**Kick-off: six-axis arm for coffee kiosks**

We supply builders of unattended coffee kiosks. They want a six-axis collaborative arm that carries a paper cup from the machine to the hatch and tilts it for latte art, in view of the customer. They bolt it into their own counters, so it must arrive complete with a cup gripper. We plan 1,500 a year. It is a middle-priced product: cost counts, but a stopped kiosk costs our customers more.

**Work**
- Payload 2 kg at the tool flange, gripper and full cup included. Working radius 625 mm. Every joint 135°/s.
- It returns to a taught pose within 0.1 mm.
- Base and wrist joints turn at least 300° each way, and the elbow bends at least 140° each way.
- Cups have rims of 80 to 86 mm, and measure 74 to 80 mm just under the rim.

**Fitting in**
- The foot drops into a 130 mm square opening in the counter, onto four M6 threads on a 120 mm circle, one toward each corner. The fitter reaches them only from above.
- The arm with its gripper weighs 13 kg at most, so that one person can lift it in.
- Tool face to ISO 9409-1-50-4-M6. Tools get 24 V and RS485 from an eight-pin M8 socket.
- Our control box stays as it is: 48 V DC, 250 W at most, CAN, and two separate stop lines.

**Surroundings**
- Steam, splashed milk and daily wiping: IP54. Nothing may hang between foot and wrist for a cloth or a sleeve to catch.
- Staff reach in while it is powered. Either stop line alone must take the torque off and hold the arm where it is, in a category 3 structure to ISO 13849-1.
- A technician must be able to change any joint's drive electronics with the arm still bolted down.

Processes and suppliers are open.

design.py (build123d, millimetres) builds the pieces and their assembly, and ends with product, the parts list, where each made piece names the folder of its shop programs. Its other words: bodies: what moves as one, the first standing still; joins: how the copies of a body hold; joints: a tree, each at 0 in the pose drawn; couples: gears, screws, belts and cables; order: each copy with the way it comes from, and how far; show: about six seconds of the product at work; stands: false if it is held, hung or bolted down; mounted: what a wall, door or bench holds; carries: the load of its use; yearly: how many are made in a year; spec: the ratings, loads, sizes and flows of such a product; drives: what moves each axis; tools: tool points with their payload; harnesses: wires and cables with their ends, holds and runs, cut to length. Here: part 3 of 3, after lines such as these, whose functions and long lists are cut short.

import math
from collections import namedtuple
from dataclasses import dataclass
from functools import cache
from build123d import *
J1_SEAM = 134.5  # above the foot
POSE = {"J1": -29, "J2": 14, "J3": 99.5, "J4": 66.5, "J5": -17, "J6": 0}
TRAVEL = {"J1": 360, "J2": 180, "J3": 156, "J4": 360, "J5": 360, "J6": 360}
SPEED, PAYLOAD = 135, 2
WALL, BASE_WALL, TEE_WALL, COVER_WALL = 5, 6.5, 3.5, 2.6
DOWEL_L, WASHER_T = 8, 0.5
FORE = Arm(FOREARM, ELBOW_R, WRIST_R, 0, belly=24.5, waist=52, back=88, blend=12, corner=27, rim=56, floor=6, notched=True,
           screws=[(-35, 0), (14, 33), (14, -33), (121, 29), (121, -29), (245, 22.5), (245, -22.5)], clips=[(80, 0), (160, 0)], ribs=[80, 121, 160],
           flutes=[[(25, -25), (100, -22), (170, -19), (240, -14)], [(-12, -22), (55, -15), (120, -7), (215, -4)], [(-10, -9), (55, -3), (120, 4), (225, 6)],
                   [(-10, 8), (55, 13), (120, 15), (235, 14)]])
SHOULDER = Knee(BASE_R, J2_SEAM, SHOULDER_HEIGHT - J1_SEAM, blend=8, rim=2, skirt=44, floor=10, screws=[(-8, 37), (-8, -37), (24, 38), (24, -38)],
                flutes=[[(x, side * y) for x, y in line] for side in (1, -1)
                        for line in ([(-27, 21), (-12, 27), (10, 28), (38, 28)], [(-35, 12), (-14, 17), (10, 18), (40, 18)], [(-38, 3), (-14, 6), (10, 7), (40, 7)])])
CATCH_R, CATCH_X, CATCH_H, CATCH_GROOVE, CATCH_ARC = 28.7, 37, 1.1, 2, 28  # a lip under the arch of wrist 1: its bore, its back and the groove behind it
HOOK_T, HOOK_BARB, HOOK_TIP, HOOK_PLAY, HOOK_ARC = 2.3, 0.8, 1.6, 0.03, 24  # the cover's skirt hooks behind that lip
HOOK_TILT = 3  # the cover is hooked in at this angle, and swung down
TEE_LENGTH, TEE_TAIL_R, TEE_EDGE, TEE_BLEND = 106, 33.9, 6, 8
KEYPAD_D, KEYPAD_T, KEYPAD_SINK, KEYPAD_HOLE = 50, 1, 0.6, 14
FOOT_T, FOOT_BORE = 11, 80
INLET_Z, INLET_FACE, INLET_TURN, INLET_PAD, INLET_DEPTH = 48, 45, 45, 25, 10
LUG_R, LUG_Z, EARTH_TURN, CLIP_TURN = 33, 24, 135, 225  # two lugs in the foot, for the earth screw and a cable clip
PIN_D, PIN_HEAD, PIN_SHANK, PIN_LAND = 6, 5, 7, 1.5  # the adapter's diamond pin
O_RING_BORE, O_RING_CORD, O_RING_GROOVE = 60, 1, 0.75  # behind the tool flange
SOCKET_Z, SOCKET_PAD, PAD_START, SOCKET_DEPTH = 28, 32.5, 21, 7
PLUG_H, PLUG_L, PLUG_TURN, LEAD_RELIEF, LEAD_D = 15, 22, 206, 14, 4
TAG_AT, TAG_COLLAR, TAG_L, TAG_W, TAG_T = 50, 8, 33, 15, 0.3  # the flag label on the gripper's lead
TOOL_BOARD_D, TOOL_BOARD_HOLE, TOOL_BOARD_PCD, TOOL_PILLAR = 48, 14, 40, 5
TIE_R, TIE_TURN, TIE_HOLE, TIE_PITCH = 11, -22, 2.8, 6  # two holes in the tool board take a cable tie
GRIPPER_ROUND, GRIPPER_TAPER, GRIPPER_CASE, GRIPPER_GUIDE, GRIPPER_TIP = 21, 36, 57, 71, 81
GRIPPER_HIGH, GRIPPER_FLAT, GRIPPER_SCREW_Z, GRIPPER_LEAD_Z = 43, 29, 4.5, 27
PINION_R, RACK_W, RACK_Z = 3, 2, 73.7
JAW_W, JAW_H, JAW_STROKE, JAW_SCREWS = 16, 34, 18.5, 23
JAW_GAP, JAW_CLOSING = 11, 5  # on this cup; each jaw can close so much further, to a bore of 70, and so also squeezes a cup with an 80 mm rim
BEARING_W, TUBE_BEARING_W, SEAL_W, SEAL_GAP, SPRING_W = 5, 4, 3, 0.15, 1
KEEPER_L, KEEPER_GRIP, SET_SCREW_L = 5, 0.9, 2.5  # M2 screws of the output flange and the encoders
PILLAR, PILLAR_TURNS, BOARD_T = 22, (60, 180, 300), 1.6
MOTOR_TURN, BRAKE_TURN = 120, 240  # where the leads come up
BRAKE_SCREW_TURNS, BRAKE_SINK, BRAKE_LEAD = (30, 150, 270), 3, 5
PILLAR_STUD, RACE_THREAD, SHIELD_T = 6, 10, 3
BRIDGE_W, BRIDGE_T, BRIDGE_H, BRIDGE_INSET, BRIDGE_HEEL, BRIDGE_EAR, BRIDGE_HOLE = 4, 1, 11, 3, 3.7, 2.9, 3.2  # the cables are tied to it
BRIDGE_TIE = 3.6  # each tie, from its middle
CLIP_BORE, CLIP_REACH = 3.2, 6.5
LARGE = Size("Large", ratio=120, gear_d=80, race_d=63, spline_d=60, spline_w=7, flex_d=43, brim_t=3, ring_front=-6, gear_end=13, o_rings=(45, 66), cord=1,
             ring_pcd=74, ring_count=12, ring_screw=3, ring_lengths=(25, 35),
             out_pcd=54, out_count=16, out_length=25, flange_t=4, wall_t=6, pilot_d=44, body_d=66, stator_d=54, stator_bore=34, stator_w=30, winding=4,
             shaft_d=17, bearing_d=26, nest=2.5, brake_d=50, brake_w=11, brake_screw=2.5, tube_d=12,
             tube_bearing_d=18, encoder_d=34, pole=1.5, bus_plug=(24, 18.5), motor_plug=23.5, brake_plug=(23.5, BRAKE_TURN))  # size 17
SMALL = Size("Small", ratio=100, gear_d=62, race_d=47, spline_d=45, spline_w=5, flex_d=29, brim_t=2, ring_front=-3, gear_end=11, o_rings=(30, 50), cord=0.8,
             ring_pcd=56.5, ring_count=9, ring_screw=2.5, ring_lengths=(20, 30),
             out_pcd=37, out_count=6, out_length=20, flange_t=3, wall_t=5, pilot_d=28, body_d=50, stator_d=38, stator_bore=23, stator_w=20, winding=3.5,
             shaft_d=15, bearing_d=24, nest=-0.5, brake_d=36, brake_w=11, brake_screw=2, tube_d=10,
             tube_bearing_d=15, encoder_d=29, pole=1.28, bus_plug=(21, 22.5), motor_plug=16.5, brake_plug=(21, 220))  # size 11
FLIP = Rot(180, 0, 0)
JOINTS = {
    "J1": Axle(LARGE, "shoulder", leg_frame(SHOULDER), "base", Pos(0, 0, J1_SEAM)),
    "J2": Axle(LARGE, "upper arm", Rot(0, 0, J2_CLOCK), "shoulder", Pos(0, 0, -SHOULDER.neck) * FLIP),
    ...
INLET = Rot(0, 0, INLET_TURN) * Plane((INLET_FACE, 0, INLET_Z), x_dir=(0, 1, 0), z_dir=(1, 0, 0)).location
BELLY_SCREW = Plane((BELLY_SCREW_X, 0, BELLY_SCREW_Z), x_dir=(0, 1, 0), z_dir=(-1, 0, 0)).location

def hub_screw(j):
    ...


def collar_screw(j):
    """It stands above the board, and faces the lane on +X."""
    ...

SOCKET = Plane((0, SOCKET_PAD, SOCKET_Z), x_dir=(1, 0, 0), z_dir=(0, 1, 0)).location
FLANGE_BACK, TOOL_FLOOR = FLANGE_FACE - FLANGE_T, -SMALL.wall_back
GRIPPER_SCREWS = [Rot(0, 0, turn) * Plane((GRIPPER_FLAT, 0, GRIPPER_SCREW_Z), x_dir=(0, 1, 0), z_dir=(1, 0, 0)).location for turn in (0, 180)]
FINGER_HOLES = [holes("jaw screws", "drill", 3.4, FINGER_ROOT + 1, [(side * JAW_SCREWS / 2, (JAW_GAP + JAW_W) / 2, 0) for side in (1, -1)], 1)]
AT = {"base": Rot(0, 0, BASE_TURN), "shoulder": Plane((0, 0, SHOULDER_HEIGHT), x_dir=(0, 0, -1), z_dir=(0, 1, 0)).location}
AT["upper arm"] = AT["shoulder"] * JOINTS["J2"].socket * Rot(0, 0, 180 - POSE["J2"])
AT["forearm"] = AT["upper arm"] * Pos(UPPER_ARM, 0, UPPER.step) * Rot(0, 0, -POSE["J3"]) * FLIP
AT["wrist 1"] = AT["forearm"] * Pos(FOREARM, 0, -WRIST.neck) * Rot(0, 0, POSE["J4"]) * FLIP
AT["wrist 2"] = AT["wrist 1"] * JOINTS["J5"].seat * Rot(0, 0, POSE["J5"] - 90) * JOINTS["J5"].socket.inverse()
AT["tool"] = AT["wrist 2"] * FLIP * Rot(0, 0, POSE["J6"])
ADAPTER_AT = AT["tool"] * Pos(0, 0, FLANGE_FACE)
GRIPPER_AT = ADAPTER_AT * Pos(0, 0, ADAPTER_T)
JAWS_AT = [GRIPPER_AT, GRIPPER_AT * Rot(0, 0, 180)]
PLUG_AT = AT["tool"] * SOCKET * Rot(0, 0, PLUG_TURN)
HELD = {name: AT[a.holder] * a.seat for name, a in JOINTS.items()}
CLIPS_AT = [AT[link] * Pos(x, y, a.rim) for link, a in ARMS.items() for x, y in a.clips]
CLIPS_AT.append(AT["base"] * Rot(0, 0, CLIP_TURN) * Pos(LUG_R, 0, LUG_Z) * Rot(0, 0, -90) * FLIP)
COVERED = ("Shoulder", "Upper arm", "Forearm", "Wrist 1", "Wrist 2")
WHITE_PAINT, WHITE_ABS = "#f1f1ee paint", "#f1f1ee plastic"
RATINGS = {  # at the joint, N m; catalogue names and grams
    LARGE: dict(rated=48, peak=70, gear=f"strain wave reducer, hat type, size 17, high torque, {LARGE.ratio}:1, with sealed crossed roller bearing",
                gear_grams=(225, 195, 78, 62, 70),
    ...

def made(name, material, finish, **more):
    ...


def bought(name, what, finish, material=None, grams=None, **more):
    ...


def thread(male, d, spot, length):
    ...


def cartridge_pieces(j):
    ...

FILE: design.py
def copies(joint, part, count=1, shared=False):
    """The names of one joint's copies of a cartridge piece."""
    size = JOINTS[joint].size
    k = [name for name, a in JOINTS.items() if shared or a.size is size].index(joint)
    return [f"{part if shared else size.name + ' ' + part}-{k * count + i + 1}" for i in range(count)]


def one(joint, part, shared=False):
    return copies(joint, part, 1, shared)[0]


def washers(joint):
    """They come captive on the output screws of the large joints."""
    return copies(joint, "output washer", LARGE.out_count) if JOINTS[joint].size is LARGE else []


def run_of(name, first, last):
    return [f"{name}-{k}" for k in range(first, last + 1)]


def point(frame, x=0, y=0, z=0):
    return [round(v, 3) for v in (frame * Pos(x, y, z)).position]


def way(frame, x=0, y=0, z=1):
    return [round(v, 6) for v in ((frame * Pos(x, y, z)).position - frame.position).normalized()]


def shift(frame, x=0, y=0, z=0):
    return [round(v, 3) for v in (frame * Pos(x, y, z)).position - frame.position]


def put(names, frame, side=1, travel=40):
    return {"put": [names] if isinstance(names, str) else names, "from": way(frame, z=side), "travel": travel}


BODIES = {
    "base": ["Base-1", "Base band-1", "Floor gasket-1", "Floor plate-1", *run_of("Floor screw", 1, 4), "Supply socket-1", "Earth screw-1",
             "Cable clip-5", "Clip screw-5"],
    "shoulder": ["Shoulder-1", "Shoulder gasket-1", "Shoulder cover-1", *run_of("Shoulder cover screw", 1, 4)],
    "upper arm": ["Upper arm-1", "Upper arm gasket-1", "Upper arm cover-1", *run_of("Arm cover screw", 1, 7),
                  *run_of("Cable clip", 1, 2), *run_of("Clip screw", 1, 2)],
    "forearm": ["Forearm-1", "Forearm gasket-1", "Forearm cover-1", *run_of("Arm cover screw", 8, 14),
                *run_of("Cable clip", 3, 4), *run_of("Clip screw", 3, 4)],
    "wrist 1": ["Wrist 1-1", "Wrist 1 gasket-1", "Wrist 1 cover-1", *run_of("Wrist cover screw", 1, 2)],
    "wrist 2": ["Wrist 2-1", "Wrist 2 gasket-1", "Wrist 2 cover-1", *run_of("Wrist cover screw", 3, 4), "Belly screw-1", "Keypad carrier-1", "Keypad-1"],
    "tool": ["Tool housing-1", "Wrist band-1", *run_of("Tool pillar", 1, 3), "Tool board-1",
             *run_of("Tool board screw", 1, 3), "Tool socket-1", "Tool plug-1", "Lead tag-1", "Tool flange-1", "Flange O-ring-1", "Flange dowel-1",
             *run_of("Flange screw", 1, 4), "Tool dowel-1", "Gripper adapter-1", *run_of("Adapter screw", 1, 4),
             "Gripper case-1", "Gripper guide-1", *run_of("Gripper screw", 1, 2), "Paper cup-1"],
    "pinion": ["Gripper pinion-1"],
    "near jaw": ["Gripper jaw-1", "Finger-1", *run_of("Finger screw", 1, 2)],
    "far jaw": ["Gripper jaw-2", "Finger-2", *run_of("Finger screw", 3, 4)],
}
# Glue between metals is retaining compound; keypad and gaskets are self-adhesive.
# Screws through covers and clips have a nylon patch. All others but the earth screw go in with threadlocker, which also seals the open threads of foot and tool flange.
JOINS = [["Base band-1", "Base-1", "glue"], ["Wrist band-1", "Tool housing-1", "glue"],
         ["Keypad-1", "Keypad carrier-1", "glue"], ["Keypad carrier-1", "Wrist 2 cover-1", "snap"],
         ["Tool dowel-1", "Gripper adapter-1", "press"], ["Flange dowel-1", "Tool housing-1", "press"]]
JOINS += [[f"{name} gasket-1", f"{name}-1", "glue"] for name in COVERED]
AXES, COUPLES, DRIVES = [], [], []
LINKS = list(BODIES)

for k, (name, axle) in enumerate(JOINTS.items()):
    j, rotor = axle.size, f"{name} rotor"
    BODIES[axle.holder] += [one(name, p) for p in ("motor housing", "end shield", "outer race", "flexspline", "stator", "wave spring",
                                                   "shaft seal", "brim O-ring", "bore ring", "brake", "servo board", "cable bridge")]
    BODIES[axle.holder] += [*copies(name, "bearing outer", 2), *copies(name, "gear screw", len(j.short_turns)),
                            *copies(name, "cartridge screw", len(j.long_turns)), one(name, "Cartridge dowel", True),
                            *copies(name, "brake screw", 3), *copies(name, "Pillar", 3, True), *copies(name, "Board screw", 3, True)]
    BODIES[axle.turner] += [one(name, p) for p in ("inner race", "circular spline", "output flange", "output dowel", "cable tube", "tube bearing inner",
                                                   "output encoder", "seam seal", "spline O-ring")]
    BODIES[axle.turner] += [*copies(name, "cable guard", 2), *copies(name, "output screw", j.out_count), *washers(name),
                            *copies(name, "Keeper screw", 2, True), one(name, "Collar screw", True)]
    BODIES[rotor] = [one(name, p) for p in ("motor shaft", "magnet rotor", "wave generator", "cam ring", "shaft ring", "brake disc", "encoder hub",
                                            "tube bearing outer", "motor encoder")] + [*copies(name, "bearing inner", 2), one(name, "Hub screw", True)]
    JOINS += [[one(name, a), one(name, b), how] for a, b, how in (
        ("stator", "motor housing", "glue"), ("magnet rotor", "motor shaft", "glue"), ("motor encoder", "encoder hub", "glue"),
        ("cable tube", "output flange", "glue"), ("shaft seal", "motor housing", "press"), ("wave generator", "motor shaft", "press"),
        ("tube bearing outer", "encoder hub", "press"), ("output dowel", "output flange", "press"),
        ("bore ring", "motor housing", "snap"), ("shaft ring", "motor shaft", "snap"), ("cam ring", "motor shaft", "snap"))]
    JOINS += [[ring, one(name, "motor shaft"), "press"] for ring in copies(name, "bearing inner", 2)]
    JOINS += [[guard, one(name, "cable tube"), "press"] for guard in copies(name, "cable guard", 2)]
    JOINS += [[one(name, "Cartridge dowel", True), one(name, "motor housing"), "press"], [one(name, "seam seal"), BODIES[axle.turner][0], "glue"]]
    axis = {"J1": [0, 0, 1], "J5": way(HELD[name]), "J6": way(AT["tool"])}.get(name, [0, 1, 0])
    AXES += [{"name": name, "type": "hinge", "on": LINKS[k], "moves": LINKS[k + 1], "at": point(HELD[name]),
              "axis": axis, "range": [-TRAVEL[name] - POSE[name], TRAVEL[name] - POSE[name]]},
             {"name": rotor, "type": "hinge", "on": axle.holder, "moves": rotor, "at": point(HELD[name], z=j.stator), "axis": axis}]
    COUPLES.append({"follows": rotor, "drive": name, "ratio": (j.ratio + 1) * (1 if axle.holder == LINKS[k] else -1),
                    "between": [one(name, "wave generator"), one(name, "circular spline" if axle.holder == LINKS[k] else "flexspline")], "unit": True})
    DRIVES.append({"joint": name, "by": [one(name, "stator"), one(name, "magnet rotor")], "rated": RATINGS[j]["rated"],
                   "peak": RATINGS[j]["peak"], "speed": SPEED, "brake": True})

AXES += [{"name": name, "type": "slide", "on": "tool", "moves": body, "at": point(at, z=GRIPPER_GUIDE), "axis": way(at, 0, 1, 0),
          "range": [-JAW_CLOSING, JAW_STROKE - JAW_CLOSING]} for name, body, at in zip(("grip", "far grip"), ("near jaw", "far jaw"), JAWS_AT)]
AXES.append({"name": "pinion", "type": "hinge", "on": "tool", "moves": "pinion", "at": point(GRIPPER_AT, z=GRIPPER_GUIDE), "axis": way(GRIPPER_AT)})
COUPLES += [{"follows": "pinion", "drive": "grip", "ratio": math.degrees(1 / PINION_R), "between": ["Gripper pinion-1", "Gripper jaw-1"], "unit": True},
            {"follows": "far grip", "drive": "pinion", "ratio": math.radians(PINION_R), "between": ["Gripper jaw-2", "Gripper pinion-1"], "unit": True}]
DRIVES.append({"joint": "grip", "by": ["Gripper guide-1", "Gripper jaw-1"], "rated": 50, "peak": 50, "speed": 25, "brake": False})


SCREW_TRAVEL = 28  # of the output screws
PAST_THE_LUGS = [shift(AT["base"], z=-SCREW_TRAVEL), shift(AT["base"], x=5), shift(AT["base"], z=-J1_SEAM)]


def cartridge(name):
    """One joint, built on the bench. The gear goes on first; the oval wave generator then enters at its toothed end, while the shaft's tail stands on the press.
    The output encoder is clamped last, held against a 0.4 foil under its reader; the foil is then drawn out sideways."""
    j, at = JOINTS[name].size, HELD[name]
    front, rear = zip(copies(name, "bearing inner", 2), copies(name, "bearing outer", 2))
    guards = copies(name, "cable guard", 2)

    def step(parts, side, travel=60):
        return put([one(name, p) for p in parts.split(", ")], at, side, travel)

    def group(title, first, *steps):
        return {"group": f"{name} {title}", "steps": [{"put": [one(name, first)]}, *steps]}

    return {"group": name, "steps": [
        {"put": [one(name, "motor housing")]}, put(one(name, "Cartridge dowel", True), at), put(list(front), at, 1, 60), step("bore ring", 1), step("stator", 1),
        group("shaft", "motor shaft", step("magnet rotor", 1)), put(f"@{name} shaft", at, 1, 80), step("shaft ring", -1), step("shaft seal", -1),
        put(list(rear), at), step("wave spring", 1), step("end shield", 1), put(copies(name, "Pillar", 3, True), at),
        step("brim O-ring", -1), step("outer race, inner race, circular spline, flexspline", -1), put(copies(name, "gear screw", len(j.short_turns)), at, -1),
        step("wave generator", -1), step("cam ring", -1), step("brake, brake disc", 1), put(copies(name, "brake screw", 3), at),
        group("hub", "encoder hub", step("tube bearing outer, tube bearing inner", 1), step("motor encoder", 1)), put(f"@{name} hub", at),
        put(one(name, "Hub screw", True), at * hub_screw(j)),
        group("output", "output flange", step("cable tube", 1, 20), step("output dowel", -1), put(guards[0], at, -1), step("spline O-ring", 1, 110)),
        put(f"@{name} output", at, -1, 110), put(copies(name, "Keeper screw", 2, True), at, -1), step("output encoder", 1),
        step("servo board", 1), step("cable bridge", 1), put(copies(name, "Board screw", 3, True), at),
        put(one(name, "Collar screw", True), at * collar_screw(j)), put(guards[1], at)]}


def seated(name):
    """The cartridge goes into its casting from the seam."""
    at = HELD[name]
    return [cartridge(name), put(f"@{name}", at, -1, 110), put(copies(name, "cartridge screw", len(JOINTS[name].size.long_turns)), at, -1)]


def linked(name, *fittings, path=None):
    """The link on a joint's output gets its seal, and is screwed on. path: the way of the screws, where it isn't straight."""
    at, a = HELD[name], JOINTS[name]
    way_in = {"path": path} if path else {"from": way(at, z=-1), "travel": SCREW_TRAVEL}
    return [{"group": f"{name} link", "steps": [{"put": BODIES[a.turner][:1]}, put(one(name, "seam seal"), at), *fittings]}, put(f"@{name} link", at, -1),
            *[{"put": names, **way_in} for names in (washers(name), copies(name, "output screw", a.size.out_count)) if names]]


# Boards are changed through the covers. A cartridge keeps the lead that runs through it: that is unplugged, and the joint is parted at its output screws.
# For J2 and J5, the cartridge in the casting on their output (J1, J6) comes out first. Encoders, brake and gear come off without breaking a bond;
# the wave generator is pulled before the gear is unscrewed.
ORDER = [
    {"put": ["Upper arm-1"]}, *seated("J2"), *seated("J3"), *linked("J2"), *seated("J1"),
    *linked("J1", put("Base band-1", AT["base"]), put("Supply socket-1", AT["base"] * INLET), path=PAST_THE_LUGS),
    put("Earth screw-1", AT["base"], -1), put("Cable clip-5", AT["base"], -1), put("Clip screw-5", AT["base"], -1),
    *linked("J3"), *seated("J4"), *linked("J4"), *seated("J5"), *linked("J5"), *seated("J6"),
    *linked("J6", put("Wrist band-1", AT["tool"], -1), put("Flange dowel-1", AT["tool"])),
    put(run_of("Tool pillar", 1, 3), AT["tool"]), put("Tool board-1", AT["tool"]),
    put(run_of("Tool board screw", 1, 3), AT["tool"]), put("Tool socket-1", AT["tool"] * SOCKET),
    put(run_of("Cable clip", 1, 2), AT["upper arm"]), put(run_of("Clip screw", 1, 2), AT["upper arm"]),
    put(run_of("Cable clip", 3, 4), AT["forearm"]), put(run_of("Clip screw", 3, 4), AT["forearm"]),
    put("Floor gasket-1", AT["base"], -1), put("Floor plate-1", AT["base"], -1), put(run_of("Floor screw", 1, 4), AT["base"], -1),
    put("Flange O-ring-1", AT["tool"]), put("Tool flange-1", AT["tool"]), put(run_of("Flange screw", 1, 4), AT["tool"]),
    put("Wrist 2 gasket-1", AT["wrist 2"], 1, 90),
    put("Wrist 2 cover-1", AT["wrist 2"] * Rot(0, -45, 0), 1, 60), put("Belly screw-1", AT["wrist 2"] * BELLY_SCREW),
    put(run_of("Wrist cover screw", 3, 4), AT["wrist 2"]),
    {"group": "keys", "steps": [{"put": ["Keypad carrier-1"]}, put("Keypad-1", AT["wrist 2"])]}, put("@keys", AT["wrist 2"]),
    put("Wrist 1 gasket-1", AT["wrist 1"], 1, 90),
    {"put": ["Wrist 1 cover-1"], "turn": {"at": point(AT["wrist 1"], CATCH_X, 0, CATCH_R), "axis": way(AT["wrist 1"], 0, 1, 0), "angle": HOOK_TILT},
     "path": [shift(AT["wrist 1"], z=-HOOK_BARB - 0.1), shift(AT["wrist 1"], x=-WALL), shift(AT["wrist 1"], z=60)]},
    put(run_of("Wrist cover screw", 1, 2), AT["wrist 1"]),
    put("Shoulder gasket-1", AT["shoulder"], 1, 90),
    put("Shoulder cover-1", AT["shoulder"], 1, 60), put(run_of("Shoulder cover screw", 1, 4), AT["shoulder"]),
    put("Forearm gasket-1", AT["forearm"]), put("Forearm cover-1", AT["forearm"]), put(run_of("Arm cover screw", 8, 14), AT["forearm"]),
    put("Upper arm gasket-1", AT["upper arm"]), put("Upper arm cover-1", AT["upper arm"]), put(run_of("Arm cover screw", 1, 7), AT["upper arm"]),
    {"group": "adapter", "steps": [{"put": ["Gripper adapter-1"]}, put("Tool dowel-1", ADAPTER_AT, -1)]},
    put("@adapter", ADAPTER_AT), put(run_of("Adapter screw", 1, 4), ADAPTER_AT),
    put(["Gripper case-1", "Gripper guide-1", "Gripper pinion-1", "Gripper jaw-1", "Gripper jaw-2"], GRIPPER_AT),
    *[put(f"Gripper screw-{k + 1}", GRIPPER_AT * at, 1, 25) for k, at in enumerate(GRIPPER_SCREWS)],
    put(run_of("Finger", 1, 2), GRIPPER_AT), put(run_of("Finger screw", 1, 4), GRIPPER_AT), put("Tool plug-1", PLUG_AT),
    {"put": ["Lead tag-1"], "in_place": "wound"}, put("Paper cup-1", Location(), 1, 110),
]


# ================================================================ wiring
# +48V_BUS, limited to 5.2 A and fused in the control box: through the supply socket, then from servo board to servo board. CAN runs beside it, as a twisted pair.
#   Up to J6 it has two wires and two 3 A contacts a pole, which bear that limit. The box's capacitors and 54 V braking resistor stay on it, also in a stop.
#   Each servo board taps it through its fuse F1 (large 5 A, small 2 A); the tool board hangs on F2 of the last one (1 A).
# The stop has two channels, each with its own relay in the box, 1 A fuse and wire. Either alone takes the torque off all six motors and lets the springs close all brakes.
#   +48V_SAFE, 0.4 A, alone feeds the brake coils and the 12 V of the gate drivers. No motor can feed it back; a dead motor gives 43 V at most.
#   On each board a resistor and a capacitor lie between it and the 12 V converter, so that the cable doesn't ring when the relay closes.
#   +24V_SAFE holds open the four gates of U14, which pass the signals of the three high switches and of the brake switch. Each of these has a pull-down.
#   Each board reads both on STOP_SENSE (1.6 V: both on; 1.1 or 0.5: one; 2.2: the 24 V wire touches 48 V) and reports it over CAN. The box drops each channel
#   in turn before it lifts the brakes, and compares them in every stop; after a wrong reading it keeps both off.
# On each servo board: 5 V and 3.3 V, 0.2 A, for encoders and logic. Its bridge drives the motor through J3 (large 4 A, peak 5.6; small 0.8 A, peak 1.1),
#   which also brings the thermistor; Q7 lifts the brake through J4; U3 reads the motor's code ring and U4 the output's; J5 of the last board serves the keypad.
#   The controller counts the turns of J1 and J4 to J6, and the brakes keep them while it is off.
# On the tool board: 24 V 0.5 A from 48 V, RS485, two inputs and two outputs, through the tool socket to the gripper.
BUS = {1: "+48V_BUS", 2: "+48V_BUS", 3: "GND", 4: "GND", 5: "+48V_SAFE", 6: "+24V_SAFE", 7: "CANH", 8: "CANL"}  # by pin
TOOL_BUS = {9: "+48V_TOOL>+48V", 4: "GND", 7: "CANH", 8: "CANL"}
BUS_AMPS = {"+48V_BUS": 2.6, "GND": 2.6, "+48V_SAFE": 0.4, "+24V_SAFE": 0.01, "CANH": 0.05, "CANL": 0.05}  # in each wire
MOTOR_PINS = {LARGE: ("NTC", "U", "U", "V", "V", "W", "W", "GND"), SMALL: ("NTC", "U", "V", "W", "GND")}
TOOL_PINS = {"485A": "white", "485B": "brown", "DI2": "green", "DI1": "yellow", "+24V": "grey", "DO2": "pink", "DO1": "blue", "GND": "red"}  # M8, 8 pins
COLOURS = {"+48V_BUS": "red", TOOL_BUS[9]: "red", "+48V_SAFE": "violet", "+24V_SAFE": "grey", "GND": "black", "CANH": "yellow", "CANL": "green",
           "U": "orange", "V": "blue", "W": "brown"}
FREE = {"Large motor": [30, 23], "Large brake": [20, 24], "Small motor": [33, 25], "Small brake": [20, 24], "Supply": [70, 65], "Base to J1": [55, 230, 15],
        "J1 to J2": [15, 180, 15], "J2 to J3": [105, 95, 90], "J3 to J4": [15, 235, 85, 65], "J4 to J5": [17, 175, 16], "J5 to J6": [17, 200, 16],
        "J6 to tool": [17, 124, 11], "Tool socket": [40], "Keypad": [80]}  # between ends and holds
LAST_OPEN = "Clip screw-4"  # the last step before the covers go on


def wire(net, a, b, gauge, amps, kind="PTFE"):
    """Rails and phases carry amps; signals take a thinner wire."""
    kind += " twisted pair" * net.startswith("CAN")
    return [net, a, b, f"AWG{gauge if amps > 0.5 else max(gauge, 28)} {kind} {COLOURS.get(net, 'white')}", amps or 0.05]


def plug(joint, ref, **more):
    return {"board": one(joint, "servo board"), "ref": ref, **more}


def leads(on, frame, count, pitch):
    """The wires that a bought unit comes with, in two rows; they leave along z."""
    spots = [point(frame, (k % 2 - 0.5) * pitch, (k // 2 - (count - 1) // 2 / 2) * pitch) for k in range(count)]
    return {"on": on, "by": "lead", "at": point(frame), "out": way(frame), "pins": {str(k + 1): spot for k, spot in enumerate(spots)}}


def harness(name, after, ends, via, wires, holds=None, branches=(), like=None, cover=None, **more):
    """via: ends, holds and points in turn; the free lengths go in behind the ends and holds."""
    lengths = iter(FREE[like or name])
    runs = [[item for stop in run[:-1] for item in ([stop, next(lengths)] if isinstance(stop, str) else [stop])] + run[-1:] for run in (via, *branches)]
    return {"name": name, "after": after, "ends": ends, "holds": holds or {},
            "runs": [{"via": runs[0], "cover": cover}, *runs[1:]] if cover else runs, "wires": wires, **more}


def up_the_tube(joint):
    """From a joint's output along its axis to its board."""
    j, at = JOINTS[joint].size, HELD[joint]
    return [point(at, z=z) for z in (j.nose - 3, j.stator, j.tube_end + 1)]


def bus_side(joint, flow):
    """The side of a board at which the bus comes in (1) or goes on (-1). J2 has them swapped, so that its leads don't cross."""
    return -flow if joint == "J2" else flow


def tie(joint, flow):
    """On the bridge of a joint, before that plug."""
    j, at, side = JOINTS[joint].size, HELD[joint], bus_side(joint, flow)
    spot = point(at, j.pillar_pcd / 4 - BRIDGE_INSET, side * BRIDGE_TIE, j.board + BOARD_T + BRIDGE_H + 2)
    return {"tie in" if flow > 0 else "tie out": {"tie": one(joint, "cable bridge"), "at": spot, "along": way(at, 1, side * 0.4, 0)}}


def clips(*numbers):
    return {f"clip {k}": {"by": f"Cable clip-{k}", "at": point(CLIPS_AT[k - 1], 0, CLIP_REACH, CLIP_BORE / 2 + 1), "along": way(CLIPS_AT[k - 1], 1, 0, 0)}
            for k in numbers}


def bus_plug(joint, flow):
    return plug(joint, "J1" if bus_side(joint, flow) > 0 else "J2", keyed="bus plugs of one size carry the same nets")


def joint_lead(name, through, ends, via, wires, holds, cover=None):
    """Loose, finely stranded wires, held on both sides of their joint. They are threaded through its cartridge and get the housing of its own plug
    on the bench; the far plug and the holds are closed in the arm."""
    for end in ends.values():
        end |= {"fitted_in_place": True} if through and end.get("board") == one(through, "servo board") else {"after": LAST_OPEN}
    after = copies(through, "cable guard", 2)[1] if through else LAST_OPEN
    return harness(name, after, ends, ["a", *via, "b"], wires, {key: hold | {"after": LAST_OPEN} for key, hold in holds.items()}, cover=cover)


def bus_wires(gauge):
    return [wire(net, f"a.{pin}", f"b.{pin}", gauge, BUS_AMPS[net], "PTFE flex") for pin, net in BUS.items()]


def bus(a, b, through, via, gauge, holds, cover=None):
    """The power bus, both stop lines and CAN from the board of joint a to that of joint b."""
    return joint_lead(f"{a} to {b}", through, {"a": bus_plug(a, -1), "b": bus_plug(b, 1)}, via, bus_wires(gauge), holds, cover)


def foot_plug(side, **more):
    """One half of the plug pair in the foot."""
    return {"on": "Base-1", "by": "Micro-Fit 2x4", "at": point(PAIR_AT), "out": way(PAIR_AT, side, 0, 0), "row": way(PAIR_AT, 0, 1, 0), **more}


def unit_leads(joint):
    """The leads of motor and brake come up through the notches of the board, and are taped there, clear of the code ring."""
    j, after = JOINTS[joint].size, copies(joint, "Board screw", 3, True)[0]
    motor, brake = HELD[joint] * Rot(0, 0, MOTOR_TURN), HELD[joint] * Rot(0, 0, BRAKE_TURN)
    gauge, amps = (24, 2) if j is LARGE else (26, 0.8)

    def via(at):
        return ["unit", "notch", point(at, j.body_d / 2 - 1.8, 0, j.board + 6), point(at, j.motor_plug + 4, 0, j.board + 15), "plug"]

    def notch(at):
        return {"notch": {"by": "tape", "on": one(joint, "servo board"), "at": point(at, j.body_d / 2 - 2.2, 0, j.board + BOARD_T / 2), "along": way(at)}}

    return [harness(f"{joint} motor", after, {"unit": leads(one(joint, "stator"), motor * Pos(j.lead_r + 0.3, 0, j.stator_end) * Rot(0, 0, 180),
                                                            len(MOTOR_PINS[j]), 1.1), "plug": plug(joint, "J3", fitted_in_place=True)},
                    via(motor), [wire(net, f"unit.{k}", f"plug.{k}", gauge, amps * (net in "UVW")) for k, net in enumerate(MOTOR_PINS[j], 1)],
                    notch(motor), like=f"{j.name} motor"),
            harness(f"{joint} brake", after, {"unit": leads(one(joint, "brake"), brake * Pos(j.brake_d / 2 - 1.5, 0, j.brake + BRAKE_LEAD) * Rot(0, 0, -90),
                                                            2, 1.1), "plug": plug(joint, "J4")},
                    via(brake), [wire(net, f"unit.{k}", f"plug.{k}", 28, 0.07) for k, net in enumerate(("+48V_SAFE", "BRAKE"), 1)],
                    notch(brake), like=f"{j.name} brake")]


EARTH_AT = AT["base"] * Rot(0, 0, EARTH_TURN) * Pos(LUG_R, 0, LUG_Z)
INLET_AT = AT["base"] * INLET * Pos(0, 0, -INLET_DEPTH) * FLIP
PAIR_AT = AT["base"] * Rot(0, 0, INLET_TURN) * Pos(0, -FOOT_BORE / 2, FOOT_T + 4)
TOOL_TIE_AT = AT["tool"] * Rot(0, 0, TIE_TURN) * Pos(TIE_R, 0, TOOL_FLOOR + TOOL_PILLAR + BOARD_T + 1.1)
KEYS_AT = AT["wrist 2"] * Pos(0, 0, TEE_LENGTH - KEYPAD_SINK - 4)
OUTLET_AT = GRIPPER_AT * Pos(-GRIPPER_HIGH / 2 - LEAD_RELIEF, 0, GRIPPER_LEAD_Z)
LEAD_STOPS = {"tag": {"by": "Lead tag-1", "after": "Lead tag-1", "at": point(PLUG_AT, TAG_AT, 0, PLUG_H), "along": way(PLUG_AT, 1, 0, 0)},
              "wrap": {"at": point(PLUG_AT, TAG_AT + 12, 0, PLUG_H), "along": way(PLUG_AT, 1, 0, 0)},
              "wrap end": {"at": point(AT["tool"], -88, 24, 74), "along": way(AT["tool"], -2, -9, 3)},
              "sleeve": {"at": point(OUTLET_AT, -34), "along": way(OUTLET_AT, 1, 0, 0)},
              "sleeve end": {"at": point(OUTLET_AT, -10), "along": way(OUTLET_AT, 1, 0, 0)}}
HARNESSES = [
    *[leads_of_unit for joint in JOINTS for leads_of_unit in unit_leads(joint)],
    harness("Supply", one("J1", "output screw"),
            {"socket": leads("Supply socket-1", INLET_AT, 9, 2), "plug": foot_plug(1),
             "earth": {"on": "Base-1", "by": "ring M4", "at": point(EARTH_AT), "out": way(EARTH_AT, -1, 0, 0), "row": way(EARTH_AT, z=-1)}},
            ["socket", "plug"],
            [*[[net, f"socket.{pin}", f"plug.{pin}", f"AWG24 PTFE {COLOURS[net]}", BUS_AMPS[net]] for pin, net in BUS.items()],
             ["PE", "socket.9", "earth.1", "AWG24 PTFE green-yellow"]], branches=[["socket", "earth"]]),
    joint_lead("Base to J1", "J1", {"a": foot_plug(-1, mates="Supply.plug"), "b": bus_plug("J1", 1)}, ["clip 5", *up_the_tube("J1"), "tie in"],
               bus_wires(22), clips(5) | tie("J1", 1)),
    bus("J1", "J2", "J2", ["tie out", point(HELD["J1"], -20, -3, SHOULDER.leg + 3), *up_the_tube("J2"), "tie in"], 22, tie("J1", -1) | tie("J2", 1)),
    bus("J2", "J3", None, [point(AT["upper arm"], 20, -19, LARGE.tube_end + 10), point(AT["upper arm"], 50, -6, LARGE.tube_end + 4),
                           "clip 1", "clip 2", point(HELD["J3"], 36, 5, LARGE.tube_end + 16)],
        22, clips(1, 2), "twisted"),
    bus("J3", "J4", "J3", ["tie out", *up_the_tube("J3")[::-1], point(AT["forearm"], 20, 2, FORE.rim + 4), "clip 3", "clip 4",
                           point(HELD["J4"], 28, 4, SMALL.tube_end + 9)], 22, tie("J3", -1) | clips(3, 4)),
    bus("J4", "J5", "J4", ["tie out", *up_the_tube("J4")[::-1], point(HELD["J5"], -22, 2, SMALL.tube_end + 10), "tie in"], 26, tie("J4", -1) | tie("J5", 1)),
    bus("J5", "J6", "J5", ["tie out", *up_the_tube("J5")[::-1], point(HELD["J6"], SMALL.body_d / 2 + 3, 0, SMALL.board),
                           *[point(HELD["J6"], x, y, SMALL.tube_end + 13) for x, y in ((16, 17), (-2, 13))], "tie in"], 26, tie("J5", -1) | tie("J6", 1)),
    joint_lead("J6 to tool", "J6", {"a": bus_plug("J6", -1), "b": {"board": "Tool board-1", "ref": "J1"}}, ["tie out", *up_the_tube("J6")[::-1], "tool tie"],
               [wire(net, f"a.{pin}", f"b.{k}", 28, 0.4 * (k < 3), "PTFE flex") for k, (pin, net) in enumerate(TOOL_BUS.items(), 1)],
               tie("J6", -1) | {"tool tie": {"tie": "Tool board-1", "at": point(TOOL_TIE_AT), "along": way(TOOL_TIE_AT, 1, 0, 0)}}),
    harness("Tool socket", LAST_OPEN, {"socket": leads("Tool socket-1", AT["tool"] * SOCKET * Pos(0, 0, -SOCKET_DEPTH) * FLIP * Rot(0, 0, 90), 8, 1),
                                       "plug": {"board": "Tool board-1", "ref": "J2", "fitted_in_place": True}},
            ["socket", point(AT["tool"], -5, 5, SOCKET_Z + 1.5), "plug"],
            [[net, f"socket.{k}", f"plug.{k}", f"AWG28 PTFE {colour}", 0.5 if net in ("+24V", "GND") else 0.1]
             for k, (net, colour) in enumerate(TOOL_PINS.items(), 1)]),
    harness("Keypad", LAST_OPEN,
            {"plug": plug("J6", "J5"), "keys": {"on": "Keypad-1", "by": "JST SH 4", "at": point(KEYS_AT), "out": way(KEYS_AT, z=-1), "row": way(KEYS_AT, 0, 1, 0)}},
            ["plug", point(AT["wrist 2"], -18, 8, 80), point(AT["wrist 2"], -16, -12, 87), "keys"],
            [wire(net, f"plug.{k}", f"keys.{k}", 30, 0) for k, net in enumerate(("+3V3", "KEYS", "LIGHT", "GND"), 1)]),
    {"name": "Gripper lead", "after": "Tool plug-1",
     "ends": {"plug": {"on": "Tool socket-1", "drawn": "Tool plug-1", "by": "M8 8", "at": point(PLUG_AT, PLUG_L, 0, PLUG_H),
                       "out": way(PLUG_AT), "exit": way(PLUG_AT, 1, 0, 0)},
              "gripper": {"on": "Gripper case-1", "by": "mould", "at": point(OUTLET_AT), "out": way(OUTLET_AT, -1, 0, 0)}},
     "holds": LEAD_STOPS,
     "runs": [["plug", TAG_AT - PLUG_L, "tag", 12, "wrap"], {"via": ["wrap", 49, "wrap end"], "cover": "spiral"}, ["wrap end", 31, "sleeve"],
              {"via": ["sleeve", 24, "sleeve end"], "cover": "white shrink"}, ["sleeve end", 10, "gripper"]],
     "cables": [{"kind": "4x0.14 screened cable black", "d": LEAD_D, "from": "plug", "to": "gripper",
                 "cores": [[net, str(k), str(k), colour, 0.5 if k > 2 else 0.1] for k, (net, colour) in enumerate(TOOL_PINS.items(), 1) if net[0] != "D"]}]},
]

GRIPPER = "servo gripper with planetary gearbox and rack, 24 V 0.5 A, RS485, 37 mm stroke, 50 N"
product = {
    "name": "Six-axis collaborative arm for a coffee kiosk, with cup gripper",
    "yearly": 1500,
    "pieces": {
        **{k: v for name in ("Base", *COVERED) for k, v in made(name, "aluminium A356", WHITE_PAINT).items()},
        **{k: v for name in COVERED for k, v in made(f"{name} cover", "ABS", WHITE_ABS).items()},
        **{k: v for name in COVERED for k, v in made(f"{name} gasket", "foam", "grey rubber").items()},
        **made("Base band", "ABS", "#566178 plastic"), **made("Wrist band", "PC", "#93a6cc plastic"), **made("Floor plate", "aluminium 5052-H32", "aluminium"),
        **made("Tool housing", "aluminium 6061-T6", WHITE_PAINT), **made("Tool flange", "aluminium 6061-T6", "aluminium"),
        **made("Tool board", "FR4", "green plastic"), **made("Floor gasket", "rubber NBR", "black rubber"), **made("Keypad carrier", "TPU", "#dcdcdc plastic"),
        **made("Gripper adapter", "aluminium 6061-T6", "black anodised aluminium"), **made("Finger", "acetal (POM)", "#ecebe4 plastic"),
        **cartridge_pieces(LARGE), **cartridge_pieces(SMALL), **made("Small shaft seal", "aluminium 6061-T6", "aluminium"),
        **bought("Large shaft seal", f"shaft seal {LARGE.shaft_d} x {LARGE.shaft_d + 6} x {SEAL_W} NBR", "black rubber", "rubber NBR", 1.2),
        **{k: v for name, what in (("Floor screw", "ISO7380 M3x8"), ("Earth screw", "ISO4762 M4x8"),
                                   ("Shoulder cover screw", "ISO4762 M3x16"), ("Arm cover screw", "ISO4762 M3x12"),
                                   ("Clip screw", "ISO4762 M3x8"), ("Wrist cover screw", "ISO4762 M3x12"),
                                   ("Board screw", "ISO4762 M2.5x6"), ("Tool board screw", "ISO4762 M2.5x5"), ("Flange screw", "ISO4762 M2.5x12"),
                                   ("Hub screw", f"ISO4026 M2x{SET_SCREW_L}"), ("Collar screw", f"ISO4026 M2x{SET_SCREW_L}"),
                                   ("Keeper screw", f"ISO4762 M2x{KEEPER_L}"), ("Belly screw", "ISO7380 M3x8"), ("Large output washer", "ISO7089 M3"),
                                   ("Adapter screw", "ISO4762 M6x12")) for k, v in bought(name, what, "blackened steel").items()},
        **bought("Gripper screw", "ISO7380 M4x20", "stainless steel"), **bought("Finger screw", "ISO4762 M3x20", "stainless steel"),
        **bought("Tool dowel", f"diamond locating pin {PIN_D} x {PIN_HEAD + PIN_SHANK}, hardened, shank m6, head g6", "steel", "steel", 2.3),
        **bought("Cartridge dowel", f"ISO2338 3x{DOWEL_L}", "steel"),

        **bought("Flange dowel", f"ISO2338 3x{DOWEL_L}", "steel"), **bought("Flange O-ring", f"ORING {O_RING_BORE}x{O_RING_CORD}", "black rubber"),
        **bought("Pillar", f"hexagon spacer M2.5 x {PILLAR}, male and female", "brass", "brass", 3.2,
                 threads=[thread(True, 2.5, (0, 0, 0), -PILLAR_STUD), thread(False, 2.5, (0, 0, PILLAR), -6)]),
        **bought("Tool pillar", f"hexagon spacer M2.5 x {TOOL_PILLAR}, male and female", "brass", "brass", 0.7,
                 threads=[thread(True, 2.5, (0, 0, 0), -4), thread(False, 2.5, (0, 0, TOOL_PILLAR), 0.5 - TOOL_PILLAR)]),
        **bought("Supply socket", "panel socket M16, 12 pins, 60 V 3 A, with O-ring and nine AWG24 leads", "nickel",
                 "brass", 24, threads=[thread(True, 16, (0, 0, 0), -INLET_DEPTH)]),
        **bought("Tool socket", "panel socket M8, 8 pins, 30 V 1.5 A, with O-ring and leads", "nickel", "brass", 5,
                 threads=[thread(True, 8, (0, 0, 0), -SOCKET_DEPTH), thread(True, 8, (0, 0, 3), 4) | {"pitch": 1}]),
        **bought("Tool plug", "angled plug M8, 8 pins", "black plastic", "PVC", 7, threads=[thread(False, 8, (0, 0, 3), 4) | {"pitch": 1}]),
        **bought("Lead tag", "self-adhesive flag label", "#ecd94a plastic", "PET", 0.2, flexible=True),
        **bought("Cable clip", f"nylon P-clip {CLIP_BORE} mm", "white plastic", "PA6", 0.4),
        **bought("Keypad", "self-adhesive keypad, 50 mm, with two teaching keys and a status light", "#dcdcdc plastic", "PC", 5),
        **bought("Gripper case", GRIPPER, "#8b98a2 paint", "aluminium", 370), **bought("Gripper guide", GRIPPER, "#2c2d31 paint", "aluminium", 80),
        **bought("Gripper pinion", GRIPPER, "steel", "steel", 7),
        **bought("Gripper jaw", GRIPPER, "blackened steel", "steel", 25,
                 threads=[thread(False, 3, (spot.X, spot.Y, GRIPPER_TIP), -8) for spot in FINGER_HOLES[0].spots]),
        **bought("Paper cup", "paper cup 300 ml", "#eeeedd paint", "card", 9, prop=True),
    },
    "bodies": BODIES, "joins": JOINS, "joints": AXES, "couples": COUPLES, "drives": DRIVES,
    "tools": [{"on": "Tool flange-1", "at": point(ADAPTER_AT), "payload_kg": PAYLOAD}],
    "carries": [{"on": ["Tool flange-1"], "newtons": 10 * PAYLOAD}],
    "order": ORDER,
    "harnesses": HARNESSES,
    "show": [{"move": {"J1": 45, "J2": 20, "J3": -10, "J4": -10, "J5": 30}, "seconds": 1.4},
             {"move": {"J1": 0, "J2": 5, "J3": -30, "J4": 25, "J5": -25, "J6": 35}, "seconds": 1.4},
             {"move": {"J6": 0}, "seconds": 0.6},
             {"move": {"J1": -75, "J2": 28, "J3": 12, "J4": -40, "J5": 17}, "seconds": 1.6},
             {"move": {"grip": JAW_STROKE - JAW_CLOSING}, "seconds": 0.8},
             {"move": {"grip": 0}, "seconds": 0.8},
             {"move": {"J1": 0, "J2": 0, "J3": 0, "J4": 0, "J5": 0}, "seconds": 1.4}],
    "stands": False, "mounted": ["Base-1"],
    "spec": {"grams": 11650, "volts": 48, "watts": 250, "ip": 54,
             "mates": [["Tool flange-1", "PCD 50"], ["Base-1", "PCD 120"]]},  # 11 kg of arm, and the gripper
}
